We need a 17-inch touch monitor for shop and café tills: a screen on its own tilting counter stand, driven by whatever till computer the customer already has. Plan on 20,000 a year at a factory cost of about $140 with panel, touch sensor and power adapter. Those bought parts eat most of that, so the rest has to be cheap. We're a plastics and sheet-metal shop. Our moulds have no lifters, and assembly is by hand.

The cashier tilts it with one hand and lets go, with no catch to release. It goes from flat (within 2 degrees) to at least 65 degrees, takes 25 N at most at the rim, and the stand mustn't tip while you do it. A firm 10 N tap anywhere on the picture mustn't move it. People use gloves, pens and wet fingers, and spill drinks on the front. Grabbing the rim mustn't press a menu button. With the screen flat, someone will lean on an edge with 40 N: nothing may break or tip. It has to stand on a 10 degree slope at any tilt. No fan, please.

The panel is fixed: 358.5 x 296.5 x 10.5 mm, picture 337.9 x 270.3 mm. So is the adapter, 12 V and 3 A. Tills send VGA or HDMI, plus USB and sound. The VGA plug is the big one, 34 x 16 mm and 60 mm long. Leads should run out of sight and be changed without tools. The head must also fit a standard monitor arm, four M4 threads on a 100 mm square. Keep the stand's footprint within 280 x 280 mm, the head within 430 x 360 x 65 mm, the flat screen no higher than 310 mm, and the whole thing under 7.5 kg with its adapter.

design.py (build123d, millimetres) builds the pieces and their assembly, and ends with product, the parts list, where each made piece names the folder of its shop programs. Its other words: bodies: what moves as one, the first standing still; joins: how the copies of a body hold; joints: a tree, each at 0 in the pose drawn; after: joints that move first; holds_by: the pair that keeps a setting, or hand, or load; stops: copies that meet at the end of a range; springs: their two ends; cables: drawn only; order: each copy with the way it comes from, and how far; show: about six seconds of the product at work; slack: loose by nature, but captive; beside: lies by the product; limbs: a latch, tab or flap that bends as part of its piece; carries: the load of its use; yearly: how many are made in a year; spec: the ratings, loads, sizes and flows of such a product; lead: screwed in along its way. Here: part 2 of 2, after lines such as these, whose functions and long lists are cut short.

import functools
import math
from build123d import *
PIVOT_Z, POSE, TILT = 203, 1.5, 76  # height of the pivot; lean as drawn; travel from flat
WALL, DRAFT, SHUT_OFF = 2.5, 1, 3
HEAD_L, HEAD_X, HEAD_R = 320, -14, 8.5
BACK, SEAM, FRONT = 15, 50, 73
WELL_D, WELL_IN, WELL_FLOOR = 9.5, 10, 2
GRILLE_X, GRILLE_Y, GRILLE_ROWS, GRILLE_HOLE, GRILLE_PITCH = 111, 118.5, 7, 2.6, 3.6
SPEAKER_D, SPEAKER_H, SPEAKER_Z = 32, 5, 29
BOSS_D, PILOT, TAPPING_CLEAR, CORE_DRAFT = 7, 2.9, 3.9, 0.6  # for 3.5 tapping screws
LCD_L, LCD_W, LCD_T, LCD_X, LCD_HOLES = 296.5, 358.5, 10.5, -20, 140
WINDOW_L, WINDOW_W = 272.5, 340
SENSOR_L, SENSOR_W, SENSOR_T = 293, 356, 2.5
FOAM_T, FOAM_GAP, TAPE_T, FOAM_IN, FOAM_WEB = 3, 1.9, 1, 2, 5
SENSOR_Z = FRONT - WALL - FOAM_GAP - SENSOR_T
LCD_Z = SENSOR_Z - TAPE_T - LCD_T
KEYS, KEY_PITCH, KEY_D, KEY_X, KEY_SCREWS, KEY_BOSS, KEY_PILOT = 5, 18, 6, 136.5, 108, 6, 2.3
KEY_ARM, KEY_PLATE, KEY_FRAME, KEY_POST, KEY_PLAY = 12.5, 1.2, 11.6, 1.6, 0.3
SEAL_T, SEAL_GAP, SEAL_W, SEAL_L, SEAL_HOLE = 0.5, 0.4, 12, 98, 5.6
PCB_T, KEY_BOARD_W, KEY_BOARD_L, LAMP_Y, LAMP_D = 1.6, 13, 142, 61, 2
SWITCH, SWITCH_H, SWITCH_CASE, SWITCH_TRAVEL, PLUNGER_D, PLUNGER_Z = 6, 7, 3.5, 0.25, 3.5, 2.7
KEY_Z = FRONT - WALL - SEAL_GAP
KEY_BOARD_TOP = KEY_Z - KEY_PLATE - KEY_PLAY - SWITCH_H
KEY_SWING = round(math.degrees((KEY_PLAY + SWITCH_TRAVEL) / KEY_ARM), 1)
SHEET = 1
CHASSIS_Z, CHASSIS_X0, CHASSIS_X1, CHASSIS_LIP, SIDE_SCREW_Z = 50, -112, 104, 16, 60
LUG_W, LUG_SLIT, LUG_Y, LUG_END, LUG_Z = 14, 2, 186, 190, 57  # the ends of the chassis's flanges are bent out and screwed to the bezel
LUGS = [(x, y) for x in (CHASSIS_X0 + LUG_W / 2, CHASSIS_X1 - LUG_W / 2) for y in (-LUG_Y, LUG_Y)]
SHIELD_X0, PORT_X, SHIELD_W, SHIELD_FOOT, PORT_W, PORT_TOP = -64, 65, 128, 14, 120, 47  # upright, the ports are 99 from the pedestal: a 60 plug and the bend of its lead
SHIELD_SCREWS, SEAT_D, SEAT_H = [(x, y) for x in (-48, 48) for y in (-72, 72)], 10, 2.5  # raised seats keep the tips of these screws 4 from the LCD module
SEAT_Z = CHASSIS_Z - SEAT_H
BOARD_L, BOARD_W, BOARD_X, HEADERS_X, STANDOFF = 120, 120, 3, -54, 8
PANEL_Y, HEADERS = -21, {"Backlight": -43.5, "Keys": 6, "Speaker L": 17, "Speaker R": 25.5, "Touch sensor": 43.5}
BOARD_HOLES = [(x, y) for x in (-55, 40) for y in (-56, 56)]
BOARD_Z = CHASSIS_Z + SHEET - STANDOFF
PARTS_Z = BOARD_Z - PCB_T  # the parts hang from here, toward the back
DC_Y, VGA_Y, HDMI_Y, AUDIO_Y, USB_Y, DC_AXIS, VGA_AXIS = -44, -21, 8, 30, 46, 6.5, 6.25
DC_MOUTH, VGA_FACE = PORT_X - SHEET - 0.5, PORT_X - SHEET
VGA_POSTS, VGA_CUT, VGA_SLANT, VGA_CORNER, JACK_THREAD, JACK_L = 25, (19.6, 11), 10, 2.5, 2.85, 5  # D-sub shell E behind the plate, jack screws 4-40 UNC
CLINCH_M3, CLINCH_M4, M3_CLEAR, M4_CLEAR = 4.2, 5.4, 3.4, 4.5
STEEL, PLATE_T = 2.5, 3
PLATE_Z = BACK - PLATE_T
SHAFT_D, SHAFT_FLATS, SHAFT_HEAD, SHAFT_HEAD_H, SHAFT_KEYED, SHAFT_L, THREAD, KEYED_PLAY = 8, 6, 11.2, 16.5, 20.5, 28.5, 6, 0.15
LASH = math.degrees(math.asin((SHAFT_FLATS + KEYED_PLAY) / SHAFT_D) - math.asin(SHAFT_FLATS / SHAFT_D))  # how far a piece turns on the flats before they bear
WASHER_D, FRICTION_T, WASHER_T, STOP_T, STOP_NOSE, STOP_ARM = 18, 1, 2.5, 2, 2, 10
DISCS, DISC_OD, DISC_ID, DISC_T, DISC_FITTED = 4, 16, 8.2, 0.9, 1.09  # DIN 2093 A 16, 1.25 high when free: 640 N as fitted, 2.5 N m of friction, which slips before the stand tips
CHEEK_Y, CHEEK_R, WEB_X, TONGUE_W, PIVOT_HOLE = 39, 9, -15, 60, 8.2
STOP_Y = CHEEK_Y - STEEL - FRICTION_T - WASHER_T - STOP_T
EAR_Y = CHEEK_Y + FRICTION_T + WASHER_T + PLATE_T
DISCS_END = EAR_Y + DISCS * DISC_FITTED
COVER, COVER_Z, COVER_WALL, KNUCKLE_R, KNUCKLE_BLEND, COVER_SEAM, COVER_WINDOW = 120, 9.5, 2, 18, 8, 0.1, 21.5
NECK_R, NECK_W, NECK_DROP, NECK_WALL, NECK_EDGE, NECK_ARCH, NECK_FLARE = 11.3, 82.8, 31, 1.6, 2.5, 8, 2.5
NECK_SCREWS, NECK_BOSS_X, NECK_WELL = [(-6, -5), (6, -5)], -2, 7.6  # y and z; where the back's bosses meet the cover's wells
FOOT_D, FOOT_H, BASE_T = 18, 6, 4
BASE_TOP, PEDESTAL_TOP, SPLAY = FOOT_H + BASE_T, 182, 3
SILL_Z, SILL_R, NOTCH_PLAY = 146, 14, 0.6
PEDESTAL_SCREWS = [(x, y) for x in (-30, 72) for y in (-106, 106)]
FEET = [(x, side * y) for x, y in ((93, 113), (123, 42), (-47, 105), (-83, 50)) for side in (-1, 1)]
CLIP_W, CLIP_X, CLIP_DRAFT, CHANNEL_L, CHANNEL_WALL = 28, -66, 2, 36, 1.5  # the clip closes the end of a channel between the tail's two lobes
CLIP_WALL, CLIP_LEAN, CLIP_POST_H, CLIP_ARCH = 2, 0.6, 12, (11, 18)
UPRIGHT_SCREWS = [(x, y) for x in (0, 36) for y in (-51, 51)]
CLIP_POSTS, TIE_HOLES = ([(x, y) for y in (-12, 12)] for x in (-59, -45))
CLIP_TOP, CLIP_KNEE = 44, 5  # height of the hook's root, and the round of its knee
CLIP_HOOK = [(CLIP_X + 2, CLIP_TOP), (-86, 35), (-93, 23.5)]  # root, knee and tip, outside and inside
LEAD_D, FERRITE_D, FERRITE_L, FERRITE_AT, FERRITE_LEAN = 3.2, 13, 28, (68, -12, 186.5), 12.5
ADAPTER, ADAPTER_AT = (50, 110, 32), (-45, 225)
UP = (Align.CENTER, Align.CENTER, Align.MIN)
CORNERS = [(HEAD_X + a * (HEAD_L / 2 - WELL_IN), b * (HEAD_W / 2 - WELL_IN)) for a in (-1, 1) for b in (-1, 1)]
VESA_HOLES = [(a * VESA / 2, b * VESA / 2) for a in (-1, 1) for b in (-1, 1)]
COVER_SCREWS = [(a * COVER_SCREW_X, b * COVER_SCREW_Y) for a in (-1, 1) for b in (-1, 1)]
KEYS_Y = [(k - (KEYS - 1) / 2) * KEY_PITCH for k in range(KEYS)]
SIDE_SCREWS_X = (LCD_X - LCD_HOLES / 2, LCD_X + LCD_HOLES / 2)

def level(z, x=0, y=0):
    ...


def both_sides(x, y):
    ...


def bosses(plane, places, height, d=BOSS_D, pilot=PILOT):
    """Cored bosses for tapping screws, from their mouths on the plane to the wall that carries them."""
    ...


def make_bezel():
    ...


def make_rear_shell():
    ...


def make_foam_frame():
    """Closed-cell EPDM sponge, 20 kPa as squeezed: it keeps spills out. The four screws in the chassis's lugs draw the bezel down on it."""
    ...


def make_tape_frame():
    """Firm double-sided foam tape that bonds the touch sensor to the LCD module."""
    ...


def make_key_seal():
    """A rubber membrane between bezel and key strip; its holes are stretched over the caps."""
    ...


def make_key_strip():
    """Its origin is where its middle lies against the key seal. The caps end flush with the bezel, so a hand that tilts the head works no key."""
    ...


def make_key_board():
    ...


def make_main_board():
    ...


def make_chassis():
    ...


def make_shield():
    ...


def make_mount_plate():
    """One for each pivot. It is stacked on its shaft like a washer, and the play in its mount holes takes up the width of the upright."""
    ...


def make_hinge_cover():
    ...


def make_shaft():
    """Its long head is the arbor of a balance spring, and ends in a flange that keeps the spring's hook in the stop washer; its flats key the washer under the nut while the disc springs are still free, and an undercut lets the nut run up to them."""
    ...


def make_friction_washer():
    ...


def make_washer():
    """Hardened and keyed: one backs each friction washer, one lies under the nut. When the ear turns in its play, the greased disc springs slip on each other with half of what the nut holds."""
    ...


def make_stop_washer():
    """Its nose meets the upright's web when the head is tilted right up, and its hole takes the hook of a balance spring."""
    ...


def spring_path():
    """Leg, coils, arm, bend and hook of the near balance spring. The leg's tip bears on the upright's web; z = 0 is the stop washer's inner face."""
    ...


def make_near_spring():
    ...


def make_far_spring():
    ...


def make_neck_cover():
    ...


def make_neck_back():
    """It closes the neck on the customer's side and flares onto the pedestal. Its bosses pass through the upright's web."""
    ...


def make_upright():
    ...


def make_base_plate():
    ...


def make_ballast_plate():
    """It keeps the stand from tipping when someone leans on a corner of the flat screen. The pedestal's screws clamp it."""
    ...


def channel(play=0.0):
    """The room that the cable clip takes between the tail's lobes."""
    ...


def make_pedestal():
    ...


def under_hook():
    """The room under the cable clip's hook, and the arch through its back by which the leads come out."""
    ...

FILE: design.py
def make_cable_clip():
    """A hook that holds the leads down, on a back that is screwed to the base plate."""
    foot = (CLIP_X + CLIP_LEAN + CLIP_WALL, BASE_TOP)
    with BuildPart() as clip:
        with BuildSketch(Plane.XZ):
            with BuildLine():
                FilletPolyline(CLIP_HOOK, radius=CLIP_KNEE)
                Polyline(CLIP_HOOK[-1], (CLIP_HOOK[-1][0], BASE_TOP), foot, CLIP_HOOK[0])
            make_face()
        extrude(amount=CLIP_W, both=True)
        add(channel(), mode=Mode.INTERSECT)
        with BuildSketch(level(BASE_TOP)), Locations([(CLIP_X + CLIP_WALL, y) for _, y in CLIP_POSTS]):  # ribs tie the posts to the back
            Rectangle(1.5 * CLIP_WALL, CLIP_WALL, align=(Align.MIN, Align.CENTER))
        extrude(amount=CLIP_POST_H, taper=CORE_DRAFT)
        add(bosses(level(BASE_TOP + CLIP_POST_H), CLIP_POSTS, -CLIP_POST_H))
        add(under_hook(), mode=Mode.SUBTRACT)
    return clip.part


# ---------------------------------------------------------------- bought parts

def turned(*profile):
    with BuildPart() as part:
        with BuildSketch(Plane.XZ):
            Polygon(*profile, align=None)
        revolve(axis=Axis.Z)
    return part.part


def ring(outside, bore, height):
    return turned((bore / 2, 0), (outside / 2, 0), (outside / 2, height), (bore / 2, height))


def make_screw(d, length, head, height, point=0.0, hexagon=0.0):
    """A pan-head screw with a cross recess, or a button-head screw with a hexagon socket."""
    tip, crown = (0.1 * d, point) if point else (0.39 * d, 0.12 * d), 0.15 if hexagon else 0.45
    with BuildPart() as screw:
        add(turned((0, -length), (tip[0], -length), (d / 2, tip[1] - length), (d / 2, 0), (head / 2, 0), (head / 2, crown * height), (0.42 * head, 0.4 * (1 + crown) * height + 0.2 * height), (0.25 * head, height), (0, height)))
        with BuildSketch(level(height)):
            if hexagon:
                RegularPolygon(hexagon / 2, 6, major_radius=False)
            else:
                Rectangle(0.48 * head, 0.12 * head), Rectangle(0.12 * head, 0.48 * head)
        extrude(amount=-0.6 * height, mode=Mode.SUBTRACT)
    return screw.part


def make_cover_screw():
    with BuildPart() as screw:
        add(turned((0, -6), (1.2, -6), (1.5, -5.7), (1.5, -1.86), (3.36, 0), (0, 0)))
        with BuildSketch():
            RegularPolygon(1, 6, major_radius=False)
        extrude(amount=-1.1, mode=Mode.SUBTRACT)
    return screw.part


def make_lock_nut():
    with BuildPart() as nut:
        with BuildSketch():
            RegularPolygon(5, 6, major_radius=False)
        extrude(amount=5.2)
        Cylinder(4.7, 7, align=UP)
        Hole(THREAD / 2)
    return nut.part


def make_clinch_nut(d, shank, body, height):
    return turned((d / 2, -0.9), (shank / 2, -0.9), (shank / 2, 0), (body / 2, 0), (body / 2, height), (d / 2, height))


def make_disc_spring():
    """As the nut presses it, not as it is sold."""
    return turned((DISC_OD / 2, 0), (DISC_OD / 2, DISC_T), (DISC_ID / 2, DISC_FITTED), (DISC_ID / 2, DISC_FITTED - DISC_T))


def make_lcd_case():
    with BuildPart() as case:
        Box(LCD_L, LCD_W, LCD_T, align=UP)
        with Locations((0, 0, LCD_T - 2)):
            Box(WINDOW_L + 2 * FOAM_IN, WINDOW_W + 2 * FOAM_IN, 2, align=UP, mode=Mode.SUBTRACT)
        with Locations([Location((x - LCD_X, side * LCD_W / 2, SIDE_SCREW_Z - LCD_Z), (-90 * side, 0, 0)) for x in SIDE_SCREWS_X for side in (-1, 1)]):
            Hole(1.5, 4)  # M3
    return case.part


def make_speaker():
    r = SPEAKER_D / 2
    return turned((0, 1.2), (5, 2), (r - 2, 0.6), (r - 2, 0), (r, 0), (r, 1.1), (r - 2.3, 1.1), (r - 3, 3.1), (6.75, 3.1), (6.75, SPEAKER_H), (0, SPEAKER_H))


def make_switch():
    with BuildPart() as case:
        Box(SWITCH, SWITCH, SWITCH_CASE, align=UP)
        with Locations((0, 0, SWITCH_CASE)):
            Hole(PLUNGER_D / 2 + 0.25, SWITCH_CASE - PLUNGER_Z + 0.7)
    return case.part


def make_light_pipe():
    r = LAMP_D / 2 - 0.1
    return turned((0, -9.5), (r, -9.5), (r, 0), (1.5, 0), (1.2, 0.5), (0, 0.5))


def make_dc_socket():
    """Its origin is on the board, under the middle of its mouth."""
    with BuildPart() as socket:
        Box(14.5, 9, 11, align=(Align.MAX, Align.CENTER, Align.MIN))
        with Locations(Location((0, 0, DC_AXIS), (0, 90, 0))):
            Hole(2.75, 9.5)
    return socket.part


def make_vga_socket():
    """Its origin is on the board, under the middle of its flange."""
    face = Plane.YZ.shift_origin((0, 0, VGA_AXIS))
    with BuildPart() as socket:
        Box(9, 30.8, 2 * VGA_AXIS, align=(Align.MAX, Align.CENTER, Align.MIN))
        with BuildSketch(face):
            Trapezoid(17, 7.8, 90 - VGA_SLANT, rotation=180)
            fillet(vertices(), 2.4)
            for row, shift in ((-2, 0.25), (0, -0.25), (2, 0.25)):
                with Locations((shift * 2.3, row)), GridLocations(2.3, 0, 5, 1):
                    Circle(0.5, mode=Mode.SUBTRACT)
        extrude(amount=6)
        with BuildSketch(face), GridLocations(VGA_POSTS, 0, 2, 1):
            Circle(JACK_THREAD / 2)
        extrude(amount=-JACK_L - 1, mode=Mode.SUBTRACT)
    return socket.part


def make_jack_screw():
    with BuildPart() as screw:
        with BuildSketch():
            RegularPolygon(2.4, 6, major_radius=False)
        extrude(amount=JACK_L)
        Cylinder(JACK_THREAD / 2, JACK_L, align=(Align.CENTER, Align.CENTER, Align.MAX))
        with Locations((0, 0, JACK_L)):
            Hole(JACK_THREAD / 2, JACK_L - 1)
    return screw.part


def make_dc_plug():
    return turned((0, -9.5), (2.75, -9.5), (2.75, 0), (4.6, 0), (4.6, 18), (3, 22), (2.4, 32), (0, 32))


def make_ferrite():
    r, half = FERRITE_D / 2, FERRITE_L / 2
    with BuildPart() as ferrite:
        add(turned((LEAD_D / 2, -half), (2.8, -half), (3.2, 2 - half), (r - 1, 2.5 - half), (r, 3.5 - half), (r, half - 3.5), (r - 1, half - 2.5), (3.2, half - 2), (2.8, half), (LEAD_D / 2, half)))
        with Locations([(0, 0, z) for z in (-1, 2, 5)]):
            Torus(r, 0.5, mode=Mode.SUBTRACT)
    return ferrite.part


def make_adapter():
    with BuildPart() as adapter:
        Box(*ADAPTER, align=UP)
        fillet(adapter.edges(), 4)
    return adapter.part


HEAD = Pos(0, 0, PIVOT_Z) * Rot(0, POSE, 0)
DOWN = Rot(180, 0, 0)

FERRITE = Pos(FERRITE_AT) * Rot(0, 90 - FERRITE_LEAN, 0)


def on_shaft(side, y, fits=1):
    """The place on the hinge's axis, y from the middle, with z pointing outward, lagging behind the head by so many keyed fits."""
    return HEAD * Rot(0, -fits * LASH, 0) * Pos(0, side * y, 0) * Rot(-90 * side, 0, 0)


def at(x, y, z):
    return list((HEAD * Pos(x, y, z)).position)


def way(x, y, z):
    return list(Vector(x, y, z).rotate(Axis.Y, POSE))


def copies(name, count, first=1):
    return [f"{name}-{k}" for k in range(first, first + count)]


if __name__ == "__main__":
    SIDES = (-1, 1)
    m3, short_m3, m4 = make_screw(3, 6, 5.6, 2.4), make_screw(3, 4, 5.6, 2.4), make_screw(4, 8, 7.6, 2.2, hexagon=2.5)
    tapping, long_tapping, key_screw = make_screw(3.5, 13, 6.6, 2.9, point=2.8), make_screw(3.5, 16, 6.6, 2.9, point=2.8), make_screw(2.9, 9.5, 5.5, 2.4, point=2.3)
    cover, shaft, friction, stop, disc = make_hinge_cover(), make_shaft(), make_friction_washer(), make_stop_washer(), make_disc_spring()
    clinch, mount_nut, standoff = make_clinch_nut(3, CLINCH_M3, 6.3, 1.5), make_clinch_nut(4, CLINCH_M4, 7.9, 2), ring(CLINCH_M3, 3, STANDOFF)
    speaker, cover_screw, washer, m4_washer, nut = make_speaker(), make_cover_screw(), make_washer(), ring(9, 4.3, 0.8), make_lock_nut()
    switch, plunger, plate, jack_screw = make_switch(), Cylinder(PLUNGER_D / 2, SWITCH_H - PLUNGER_Z, align=UP), make_mount_plate(), make_jack_screw()
    foot = turned((0, -FOOT_H), (7.55, -FOOT_H), (FOOT_D / 2, 0), (0, 0))
    squeeze = (FOAM_T - FOAM_GAP) / 2
    assembly = Compound(children=[
        Pos(0, 0, FOOT_H) * make_base_plate(),  # Base plate-1
        Pos(0, 0, BASE_TOP) * make_ballast_plate(),  # Ballast plate-1
        *[Pos(x, y, FOOT_H) * foot for x, y in FEET],  # Foot
        Pos() * make_upright(),  # Upright-1
        *[Pos(x, y, BASE_TOP + STEEL) * m4_washer for x, y in UPRIGHT_SCREWS],  # Upright washer
        *[Pos(x, y, BASE_TOP + STEEL + 0.8) * m4 for x, y in UPRIGHT_SCREWS],  # Upright screw
        Pos() * make_pedestal(),  # Pedestal-1
        Pos() * make_cable_clip(),  # Cable clip-1
        *[Pos(x, y, FOOT_H) * DOWN * tapping for x, y in CLIP_POSTS],  # Clip screw
        *[Pos(x, y, FOOT_H) * DOWN * long_tapping for x, y in PEDESTAL_SCREWS],  # Pedestal screw

        Pos(0, 0, PIVOT_Z) * make_neck_cover(),  # Neck cover-1
        Pos(0, 0, PIVOT_Z) * make_neck_back(),  # Neck back-1
        *[Pos(NECK_BOSS_X + NECK_WALL, y, PIVOT_Z + z) * Rot(0, 90, 0) * tapping for y, z in NECK_SCREWS],  # Neck screw
        *[HEAD * Rot(0, 0, turn) * plate for turn in (180, 0)],  # Mount plate
        *[on_shaft(side, STOP_Y) * shaft for side in SIDES],  # Shaft
        *[on_shaft(-1, y, 2) * stop for y in (STOP_Y, -STOP_Y - STOP_T)],  # Stop washer
        on_shaft(-1, STOP_Y, 2) * make_near_spring(),  # Near spring-1
        on_shaft(-1, -STOP_Y, 2) * make_far_spring(),  # Far spring-1
        *[on_shaft(side, y) * friction for y in (STOP_Y + STOP_T + WASHER_T, CHEEK_Y) for side in SIDES],  # Friction washer
        *[on_shaft(side, EAR_Y + (k + k % 2) * DISC_FITTED) * Rot(180 * k, 0, 0) * disc for side in SIDES for k in range(DISCS)],  # Disc spring
        *[on_shaft(side, y) * washer for y in (STOP_Y + STOP_T, CHEEK_Y + FRICTION_T, DISCS_END) for side in SIDES],  # Washer
        *[on_shaft(side, DISCS_END + WASHER_T) * nut for side in SIDES],  # Lock nut
        *[HEAD * Rot(0, 0, turn) * cover for turn in (0, 180)],  # Hinge cover
        *[HEAD * Pos(x, y, COVER_Z) * DOWN * cover_screw for x, y in COVER_SCREWS],  # Cover screw
        *[HEAD * Pos(x, y, PLATE_Z) * DOWN * m4 for x, y in VESA_HOLES],  # Mount screw
        HEAD * make_rear_shell(),  # Rear shell-1
        *[HEAD * Pos(x, y, SPEAKER_Z) * speaker for x, y in both_sides(GRILLE_X, GRILLE_Y)],  # Speaker
        *[HEAD * Pos(x, y, SEAM - WELL_FLOOR) * DOWN * tapping for x, y in CORNERS],  # Case screw
        HEAD * make_bezel(),  # Bezel-1
        HEAD * Pos(KEY_X, 0, FRONT - WALL - SEAL_T) * make_key_seal(),  # Key seal-1
        HEAD * Pos(KEY_X, 0, KEY_Z) * make_key_strip(),  # Key strip-1
        HEAD * Pos(KEY_X, 0, KEY_BOARD_TOP - PCB_T) * make_key_board(),  # Key board-1
        *[HEAD * Pos(KEY_X, y, KEY_BOARD_TOP) * switch for y in KEYS_Y],  # Switch
        *[HEAD * Pos(KEY_X, y, KEY_BOARD_TOP + PLUNGER_Z) * plunger for y in KEYS_Y],  # Switch plunger
        *[HEAD * Pos(x, y, KEY_BOARD_TOP - PCB_T) * DOWN * key_screw for x, y in both_sides(KEY_X, KEY_SCREWS / 2)],  # Key board screw
        HEAD * Pos(KEY_X, LAMP_Y, FRONT) * make_light_pipe(),  # Light pipe-1
        HEAD * Pos(LCD_X, 0, SENSOR_Z + SENSOR_T - squeeze) * make_foam_frame(),  # Foam frame-1
        HEAD * Pos(LCD_X, 0, LCD_Z + LCD_T) * make_tape_frame(),  # Tape frame-1
        HEAD * Pos(LCD_X, 0, SENSOR_Z) * Box(SENSOR_L, SENSOR_W, SENSOR_T, align=UP),  # Touch sensor-1
        HEAD * Pos(LCD_X, 0, LCD_Z) * make_lcd_case(),  # LCD module-1
        HEAD * Pos(LCD_X, 0, LCD_Z + LCD_T - 2) * Box(WINDOW_L + 1, WINDOW_W + 1, 1.6, align=UP),  # LCD screen-1
        HEAD * make_chassis(),  # Chassis-1
        *[HEAD * Pos(x, side * (LCD_W / 2 + SHEET), SIDE_SCREW_Z) * Rot(-90 * side, 0, 0) * short_m3 for side in SIDES for x in SIDE_SCREWS_X],  # LCD screw
        *[HEAD * Pos(x, y, LUG_Z - SHEET) * DOWN * tapping for x, y in LUGS],  # Chassis screw
        *[HEAD * Pos(x, y, SEAT_Z + SHEET) * clinch for x, y in SHIELD_SCREWS],  # Chassis nut
        *[HEAD * Pos(BOARD_X + x, -y, CHASSIS_Z + SHEET) * DOWN * standoff for x, y in BOARD_HOLES],  # Standoff
        HEAD * Pos(BOARD_X, 0, BOARD_Z) * DOWN * make_main_board(),  # Main board-1
        HEAD * Pos(DC_MOUTH, DC_Y, PARTS_Z) * DOWN * make_dc_socket(),  # DC socket-1
        HEAD * Pos(VGA_FACE, VGA_Y, PARTS_Z) * DOWN * make_vga_socket(),  # VGA socket-1
        *[HEAD * Pos(BOARD_X + x, -y, PARTS_Z) * DOWN * m3 for x, y in BOARD_HOLES],  # Board screw
        HEAD * make_shield(),  # Shield-1
        *[HEAD * Pos(x, y, BACK + SHEET) * mount_nut for x, y in VESA_HOLES],  # Mount nut
        *[HEAD * Pos(PORT_X, VGA_Y + side * VGA_POSTS / 2, PARTS_Z - VGA_AXIS) * Rot(0, 90, 0) * jack_screw for side in SIDES],  # Jack screw
        *[HEAD * Pos(x, y, SEAT_Z - SHEET) * DOWN * short_m3 for x, y in SHIELD_SCREWS],  # Shield screw
        HEAD * Pos(DC_MOUTH, DC_Y, PARTS_Z - DC_AXIS) * Rot(0, 90, 0) * make_dc_plug(),  # DC plug-1
        FERRITE * make_ferrite(),  # Ferrite-1
        Pos(*ADAPTER_AT) * make_adapter(),  # Adapter-1
    ])

BLACK = {"material": "ABS", "finish": "#161616 plastic"}
LCD = "17-inch LCD module 1280 x 1024, 5 V 4 W, LED backlight with driver, 12 V 13 W"
TO_SCREEN, TO_BACK, TO_CHIN, TO_TOP = way(0, 0, 1), way(0, 0, -1), way(1, 0, 0), way(-1, 0, 0)
NEAR, FAR, ABOVE, BELOW = [0, -1, 0], [0, 1, 0], [0, 0, 1], [0, 0, -1]
LEAN = list(Vector(-1, 0, 0).rotate(Axis.Y, -FERRITE_LEAN))
SILL, SWING = [21, -8, SILL_Z + 10], 1.4  # the lead swings about this point, so many degrees for each degree of tilt


def put(names, source, travel=20):
    return {"put": [names] if isinstance(names, str) else names, "from": source, "travel": travel}


def tilted(angle):
    return {"tilt": angle, "lead": SWING * angle}


def harness(wires, *points):
    """Wires that lie side by side inside the head along these points."""
    headings = [(Vector(points[min(k + 1, len(points) - 1)]) - Vector(points[max(k - 1, 0)])).normalized() for k in range(len(points))]
    beside = [Vector(0.6, 1.2, 0) * (k - (wires - 1) / 2) for k in range(wires)]
    return [{"d": 1.2, "finish": "grey plastic", "through": [["head", at(*(shift + p)), way(*heading)] for p, heading in zip(points, headings)]} for shift in beside]


def from_header(name):
    """The start of a lead that is plugged into the main board and leaves through the shield's open end."""
    y = HEADERS[name]
    return (BOARD_X + HEADERS_X, y, PARTS_Z - 5), (BOARD_X + HEADERS_X - 2, y, PARTS_Z - 11), (SHIELD_X0 - 2, y, 29)


product = {
    "name": "17-inch point-of-sale touch monitor",
    "yearly": 20000,
    "pieces": {
        "Bezel": {"folder": "bezel", **BLACK},
        "Rear shell": {"folder": "rear_shell", **BLACK},
        "Key strip": {"folder": "key_strip", **BLACK},
        "Hinge cover": {"folder": "hinge_cover", **BLACK},
        "Neck cover": {"folder": "neck_cover", **BLACK},
        "Neck back": {"folder": "neck_back", **BLACK},
        "Pedestal": {"folder": "pedestal", **BLACK},
        "Cable clip": {"folder": "cable_clip", **BLACK},
        "Foam frame": {"folder": "foam_frame", "material": "foam", "finish": "black foam"},
        "Tape frame": {"folder": "tape_frame", "material": "foam", "finish": "black foam"},
        "Key seal": {"folder": "key_seal", "material": "rubber EPDM", "finish": "black rubber"},
        "Chassis": {"folder": "chassis", "material": "galvanised steel DX51D", "finish": "zinc steel"},
        "Shield": {"folder": "shield", "material": "galvanised steel DX51D", "finish": "zinc steel"},
        "Main board": {"folder": "main_board", "material": "FR4", "finish": "green"},  # carries the HDMI, USB and line-in sockets too
        "Key board": {"folder": "key_board", "material": "FR4", "finish": "green"},
        "Mount plate": {"folder": "mount_plate", "material": "mild steel S235", "finish": "blackened steel",  # black zinc plating
                        "threads": [{"male": False, "d": 3, "pitch": 0.5, "from": [x, y, PLATE_Z], "to": [x, y, BACK]} for x, y in COVER_SCREWS if y > 0]},
        "Upright": {"folder": "upright", "material": "mild steel S235", "finish": "phosphated, dark grey"},
        "Base plate": {"folder": "base_plate", "material": "mild steel S235", "finish": "blackened steel"},  # black zinc plating
        "Ballast plate": {"folder": "ballast_plate", "material": "mild steel S235", "finish": "blackened steel"},  # black zinc plating
        "Shaft": {"folder": "shaft", "material": "bolt steel 23MnB4", "finish": "zinc steel"},
        "Friction washer": {"folder": "friction_washer", "material": "phosphor bronze", "finish": "bronze"},
        "Stop washer": {"folder": "stop_washer", "material": "steel C45", "finish": "blackened steel"},
        "Near spring": {"folder": "near_spring", "material": "spring steel", "finish": "phosphated, dark grey"},
        "Far spring": {"folder": "far_spring", "material": "spring steel", "finish": "phosphated, dark grey"},
        "Disc spring": {"bought": "disc spring DIN 2093 A, 16 x 8.2 x 0.9, 1.25 high when free, 1010 N", "material": "spring steel 51CrV4", "finish": "phosphated, dark grey", "grams": 1.05},
        "Washer": {"folder": "washer", "material": "steel C45", "finish": "blackened steel"},
        "Upright washer": {"bought": "ISO7089 M4"},
        "Light pipe": {"bought": "panel light pipe 1.8 x 9.5 with a 3 mm lens", "material": "PC", "finish": "clear", "grams": 0.05},
        "Lock nut": {"bought": "ISO7040 M6"},
        "Foot": {"bought": "FOOT 18x6", "finish": "black rubber"},
        **{name: {"bought": "ISO7380 M4x8", "finish": "blackened steel"} for name in ("Upright screw", "Mount screw")},
        **{name: {"bought": "TAPPING 3.5x13", "finish": "blackened steel"} for name in ("Clip screw", "Neck screw", "Case screw", "Chassis screw")},
        "Pedestal screw": {"bought": "TAPPING 3.5x16", "finish": "blackened steel"},
        **{name: {"bought": "ISO7045 M3x4"} for name in ("LCD screw", "Shield screw")},
        "Board screw": {"bought": "ISO7045 M3x6"},
        "Cover screw": {"bought": "ISO10642 M3x6", "finish": "blackened steel"},
        "Key board screw": {"bought": "TAPPING 2.9x9.5"},
        "Chassis nut": {"bought": "CLINCH M3"},
        "Mount nut": {"bought": "CLINCH M4"},
        "Jack screw": {"bought": "D-sub jack screw 4-40 UNC, hexagon 4.8 x 5", "material": "brass", "finish": "nickel", "grams": 0.9,
                       "threads": [{"male": True, "d": JACK_THREAD, "pitch": 0.635, "from": [0, 0, 0], "to": [0, 0, -JACK_L]}]},
        "Standoff": {"bought": "STANDOFF M3x8"},
        "LCD module": {"bought": LCD, "material": "zinc steel", "finish": "zinc steel", "grams": 950,
                       "threads": [{"male": False, "d": 3, "pitch": 0.5, "from": [x - LCD_X, side * LCD_W / 2, SIDE_SCREW_Z - LCD_Z], "to": [x - LCD_X, side * (LCD_W / 2 - 4), SIDE_SCREW_Z - LCD_Z]} for x in SIDE_SCREWS_X for side in (-1, 1)]},
        "LCD screen": {"bought": LCD, "material": "glass", "finish": "#10141c plastic", "grams": 350},
        "Touch sensor": {"bought": "17-inch five-wire resistive touch sensor", "material": "glass", "finish": "clear", "grams": 620},
        "Speaker": {"bought": "monitor speaker, round 32 x 5, 8 ohm, 0.5 W", "material": "zinc steel", "finish": "black", "grams": 7},
        **{name: {"bought": "tactile switch 6 x 6 x 7, 1.6 N, 0.25 travel, 12 V 50 mA", "material": "PA6", "finish": "black plastic", "grams": grams} for name, grams in (("Switch", 0.25), ("Switch plunger", 0.06))},
        "DC socket": {"bought": "DC jack 5.5 x 2.5, board mount, 24 V 5 A", "material": "pbt", "finish": "black plastic", "grams": 1.8},
        "VGA socket": {"bought": "VGA socket, 15-pin high-density D-sub, angled, board mount", "material": "pbt", "finish": "#1f4fa8 plastic", "grams": 7,
                       "threads": [{"male": False, "d": JACK_THREAD, "pitch": 0.635, "from": [0, y, VGA_AXIS], "to": [-JACK_L - 1, y, VGA_AXIS]} for y in (-VGA_POSTS / 2, VGA_POSTS / 2)]},
        "DC plug": {"bought": "DC barrel plug 5.5 x 2.5, moulded on the lead", "material": "PVC", "finish": "#161616 plastic", "grams": 5},
        "Ferrite": {"bought": "ferrite sleeve 13 x 28, moulded on the lead", "material": "ferrite", "finish": "#161616 plastic", "grams": 9},
        "Adapter": {"bought": "desktop power adapter 12 V 3 A", "material": "PC", "finish": "#161616 plastic", "grams": 180},  # sold as one with lead, ferrite and plug; its mains cord is left out
    },
    "bodies": {
        "stand": ["Base plate-1"],
        "head": [name for piece, count in {
            "Mount plate": 2, "Shaft": 2, "Stop washer": 2, "Near spring": 1, "Far spring": 1, "Friction washer": 4, "Disc spring": 2 * DISCS, "Washer": 6, "Lock nut": 2, "Hinge cover": 2, "Cover screw": 4, "Mount screw": 4,
            "Rear shell": 1, "Speaker": 2, "Case screw": 4, "Bezel": 1, "Key seal": 1, "Key strip": 1, "Key board": 1, "Switch": KEYS, "Switch plunger": KEYS, "Key board screw": 2, "Light pipe": 1, "Foam frame": 1, "Tape frame": 1, "Touch sensor": 1, "LCD module": 1,
            "LCD screen": 1, "Chassis": 1, "LCD screw": 4, "Chassis screw": 4, "Chassis nut": 4, "Standoff": len(BOARD_HOLES), "Main board": 1, "DC socket": 1, "VGA socket": 1, "Board screw": len(BOARD_HOLES),
            "Shield": 1, "Mount nut": 4, "Jack screw": 2, "Shield screw": 4, "DC plug": 1}.items() for name in copies(piece, count)],
        "lead": ["Ferrite-1"]},
    "joins": [
        *[[name, "Base plate-1", "glue"] for name in copies("Foot", len(FEET))],
        *[[name, "Rear shell-1", "glue"] for name in copies("Speaker", 2)],
        *[[name, "Chassis-1", "press"] for name in copies("Chassis nut", 4) + copies("Standoff", len(BOARD_HOLES))],  # self-clinching: the sheet flows into a groove under a knurl
        *[[name, "Shield-1", "press"] for name in copies("Mount nut", 4)],  # self-clinching too
        *[[name, "Key board-1", "solder"] for name in copies("Switch", KEYS)],
        ["Foam frame-1", "Bezel-1", "glue"], ["Tape frame-1", "Touch sensor-1", "glue"], ["Tape frame-1", "LCD module-1", "glue"],
        ["Light pipe-1", "Bezel-1", "glue"], ["Key seal-1", "Bezel-1", "glue"], ["Rear shell-1", "Bezel-1", "snap"],
        ["DC socket-1", "Main board-1", "solder"], ["VGA socket-1", "Main board-1", "solder"],  # by legs through the board, which are left out
        ["DC plug-1", "DC socket-1", "press"]],  # the socket's spring contact grips the plug, which pulls out by hand
    "joints": [{"name": "tilt", "type": "hinge", "on": "stand", "moves": "head", "at": [0, 0, PIVOT_Z], "axis": [0, 1, 0], "range": [-POSE, TILT - POSE],
                "after": {"lead": SWING * (TILT - POSE)}, "holds_by": ["Friction washer-3", "Upright-1"]},  # all four washers rub on the two cheeks, and the balance springs help
               {"name": "lead", "type": "hinge", "on": "stand", "moves": "lead", "at": SILL, "axis": [0, 1, 0], "slack": True}],
    "stops": [{"joint": "tilt", "at": -POSE, "between": ["Mount plate-1", "Upright-1"]},
              {"joint": "tilt", "at": TILT - POSE, "between": ["Stop washer-1", "Upright-1"]}],  # both stop washers meet the web
    "springs": [{"copy": name, **{key: [body, list((on_shaft(-1, -side * STOP_Y, 2) * Pos(p.X, p.Y, -side * p.Z)).position)]
                                  for key, body, p in (("from", "stand", spring_path()[0] @ 0), ("to", "head", spring_path()[-1] @ 1))}} for name, side in (("Near spring-1", -1), ("Far spring-1", 1))],
    "limbs": [{"name": f"key {k}", "of": "Key strip-1", "box": [[-KEY_D / 2 - 0.3, y - KEY_ARM + 0.2, -KEY_PLATE - 0.1], [KEY_D / 2 + 0.3, y + KEY_D / 2 + 0.3, 2 * WALL]],
               "at": at(KEY_X, y - KEY_ARM, KEY_Z - KEY_PLATE / 2), "axis": TO_TOP, "range": [0, KEY_SWING],
               "with": [f"Switch plunger-{k}"]} for k, y in enumerate(KEYS_Y, 1)],  # a key takes up its play first, and only then moves the plunger

    "cables": [  # the computer's video, sound and USB leads take the same way, and are left out
        {"d": LEAD_D, "finish": "black rubber", "through": [
            ["head", at(PORT_X + 30.5, DC_Y, PARTS_Z - DC_AXIS), TO_CHIN], ["head", at(132, -38, 33), way(1, 0.3, -0.3)], ["head", at(148, -28, 16), way(-0.1, 0.3, -1)], ["head", at(124, -18, 1), way(-1, 0.2, -0.3)],
            *[["lead", list((FERRITE * Pos(0, 0, end * FERRITE_L / 2)).position), LEAN] for end in (1, -1)],
            ["stand", SILL, [-0.7, 0.1, -0.7]], ["stand", [6, -2, 130], BELOW], ["stand", [4, 0, 30], BELOW], ["stand", [WEB_X, 0, BASE_TOP - 1], [-1, 0, 0]], ["stand", [CLIP_X, -1, BASE_TOP + 2], [-1, 0, 0]],
            ["stand", [-80, 8, 3], [0, 1, -0.3]], ["stand", [-69, 40, LEAD_D / 2 + 0.2], [0.15, 1, 0]], ["stand", [-68, 112, 3], [0.2, 1, 0.1]], ["stand", [ADAPTER_AT[0], ADAPTER_AT[1] - ADAPTER[1] / 2, ADAPTER[2] / 2], FAR]]},
        *harness(6, (BOARD_X - BOARD_L / 2 + 2, PANEL_Y, PARTS_Z - 1), (-70, PANEL_Y, 40), (-100, -10, 42), (-130, 0, 48), (-135, 0, LCD_Z)),  # panel: a 30-way flat cable
        *harness(6, *from_header("Backlight"), (-76, -66, 34), (-60, -94, 41), (-33, -120, 48), (-30, -125, LCD_Z)),  # backlight
        *harness(4, *from_header("Keys"), (-78, -10, 25), (-78, -60, 26), (-50, -80, 32), (70, -80, 38), (126, -86, 46), (KEY_X, -88, 56), (KEY_X, -82, KEY_BOARD_TOP + 2), (KEY_X, -KEY_BOARD_L / 2 + 1, KEY_BOARD_TOP + 2)),  # keys
        *harness(2, *from_header("Speaker L"), (-85, 0, 29), (-85, -62, 30), (-52, -88, 28), (70, -95, 32), (GRILLE_X - 12, -GRILLE_Y, 36), (GRILLE_X - 6, -GRILLE_Y, SPEAKER_Z + SPEAKER_H)),
        *harness(2, *from_header("Speaker R"), (-82, 52, 26), (-54, 86, 28), (70, 95, 32), (GRILLE_X - 12, GRILLE_Y, 36), (GRILLE_X - 6, GRILLE_Y, SPEAKER_Z + SPEAKER_H)),
        *harness(5, *from_header("Touch sensor"), (-78, 66, 36), (-115, 150, 48), (-128, 183, 53), (-130, 186, 65), (-130, SENSOR_W / 2, SENSOR_Z + 1))],  # touch sensor: its flat five-way tail
    "order": [
        {"put": ["Base plate-1"]}, put(copies("Foot", len(FEET)), BELOW), put("Upright-1", ABOVE), put(copies("Upright washer", 4), ABOVE), put(copies("Upright screw", 4), ABOVE),
        put("Cable clip-1", ABOVE, 40), put(copies("Clip screw", 2), BELOW), put("Ballast plate-1", ABOVE), put("Pedestal-1", ABOVE, 220), put(copies("Pedestal screw", 4), BELOW),

        *[step for k, spring, out, inward in ((1, "Near spring-1", NEAR, FAR), (2, "Far spring-1", FAR, NEAR)) for step in (
            {"group": f"pivot {k}", "steps": [{"put": [f"Shaft-{k}"]}, put(spring, out, 50), *[put(f"{name}-{k}", out, 30) for name in ("Stop washer", "Washer", "Friction washer")]]},
            {"put": [f"@pivot {k}"], "path": [[0, (SHAFT_L - STOP_T - WASHER_T - FRICTION_T + 0.5) * inward[1], 0], [70, 0, -3]]},  # the web winds the spring by its preload as the pivot goes in
            *[put(name, out, 30) for name in (f"Friction washer-{k + 2}", f"Washer-{k + 2}", f"Mount plate-{k}", *copies("Disc spring", DISCS, 1 + (k - 1) * DISCS), f"Washer-{k + 4}", f"Lock nut-{k}")])],
        {"put": ["Neck cover-1"], "path": [[27, 0, 0], [60, 0, -3]]}, put("Neck back-1", [-1, 0, 0]), put(copies("Neck screw", 2), [1, 0, 0], 30),
        put("Hinge cover-1", TO_CHIN, 70), put("Hinge cover-2", TO_TOP, 70), put(copies("Cover screw", 4), TO_BACK, 10),
        {"group": "board", "steps": [{"put": ["Main board-1"]}, put(["DC socket-1", "VGA socket-1"], TO_BACK)]},
        {"group": "keys", "steps": [{"put": ["Key board-1"]}, *[put([f"Switch-{k}", f"Switch plunger-{k}"], TO_SCREEN) for k in range(1, KEYS + 1)]]},
        {"group": "shield", "steps": [{"put": ["Shield-1"]}, put(copies("Mount nut", 4), TO_SCREEN, 10)]},
        {"group": "display", "steps": [
            {"put": ["Chassis-1"]}, put(copies("Chassis nut", 4) + copies("Standoff", len(BOARD_HOLES)), TO_SCREEN), put("@board", TO_BACK), put(copies("Board screw", len(BOARD_HOLES)), TO_BACK),
            {"put": ["@shield"], "path": [way(10, 0, 0), way(0, 0, -40)]},  # the harnesses go onto the board before this, and onto their units before the back
            put(copies("Jack screw", 2), TO_CHIN), put(copies("Shield screw", 4), TO_BACK), put(["LCD module-1", "LCD screen-1"], TO_SCREEN),
            put(copies("LCD screw", 2), NEAR), put(copies("LCD screw", 2, 3), FAR), put("Tape frame-1", TO_SCREEN), put("Touch sensor-1", TO_SCREEN)]},
        {"group": "back", "steps": [{"put": ["Rear shell-1"]}, put(copies("Speaker", 2), TO_SCREEN, 30)]},
        {"group": "head", "steps": [
            {"put": ["Bezel-1"]}, put("Light pipe-1", TO_SCREEN), put("Key seal-1", TO_BACK, 30), put("Key strip-1", TO_BACK, 30), put("@keys", TO_BACK, 30), put(copies("Key board screw", 2), TO_BACK), put("Foam frame-1", TO_BACK, 30),
            put("@display", TO_BACK, 30), put(copies("Chassis screw", 4), TO_BACK), put("@back", TO_BACK, 45), put(copies("Case screw", 4), TO_BACK)]},
        put("@head", TO_SCREEN, 40), put(copies("Mount screw", 4), TO_BACK, 15),
        put("Adapter-1", ABOVE), put("Ferrite-1", NEAR, 120), put("DC plug-1", TO_CHIN, 100)],  # the lead goes in last, and with no tool: up through the base plate's hole, out over the sill, and down into the slot
    "show": [{"move": tilted(60), "seconds": 2}, {"move": {"key 5": KEY_SWING}, "seconds": 0.3}, {"move": {"key 5": 0}, "seconds": 0.2}, {"light": True, "seconds": 1}, {"move": tilted(TILT - POSE), "seconds": 1}, {"move": tilted(0), "seconds": 2}],
    "beside": ["Adapter-1"],
    "carries": [{"on": ["Touch sensor-1"], "newtons": 10}],
    "spec": {"grams": 7100, "volts": 12, "watts": 20, "mates": [["Rear shell-1", "VESA 100"]],  # the threads are in the mount nuts, under the shield's dimples, which are flush with the shell
             "loads": [{"joint": "tilt", "newtons": 40}, {"on": "Bezel-1", "newtons": 40, "way": TO_BACK, "at": at(HEAD_X - HEAD_L / 2 + 5, 0, FRONT)}]},
}
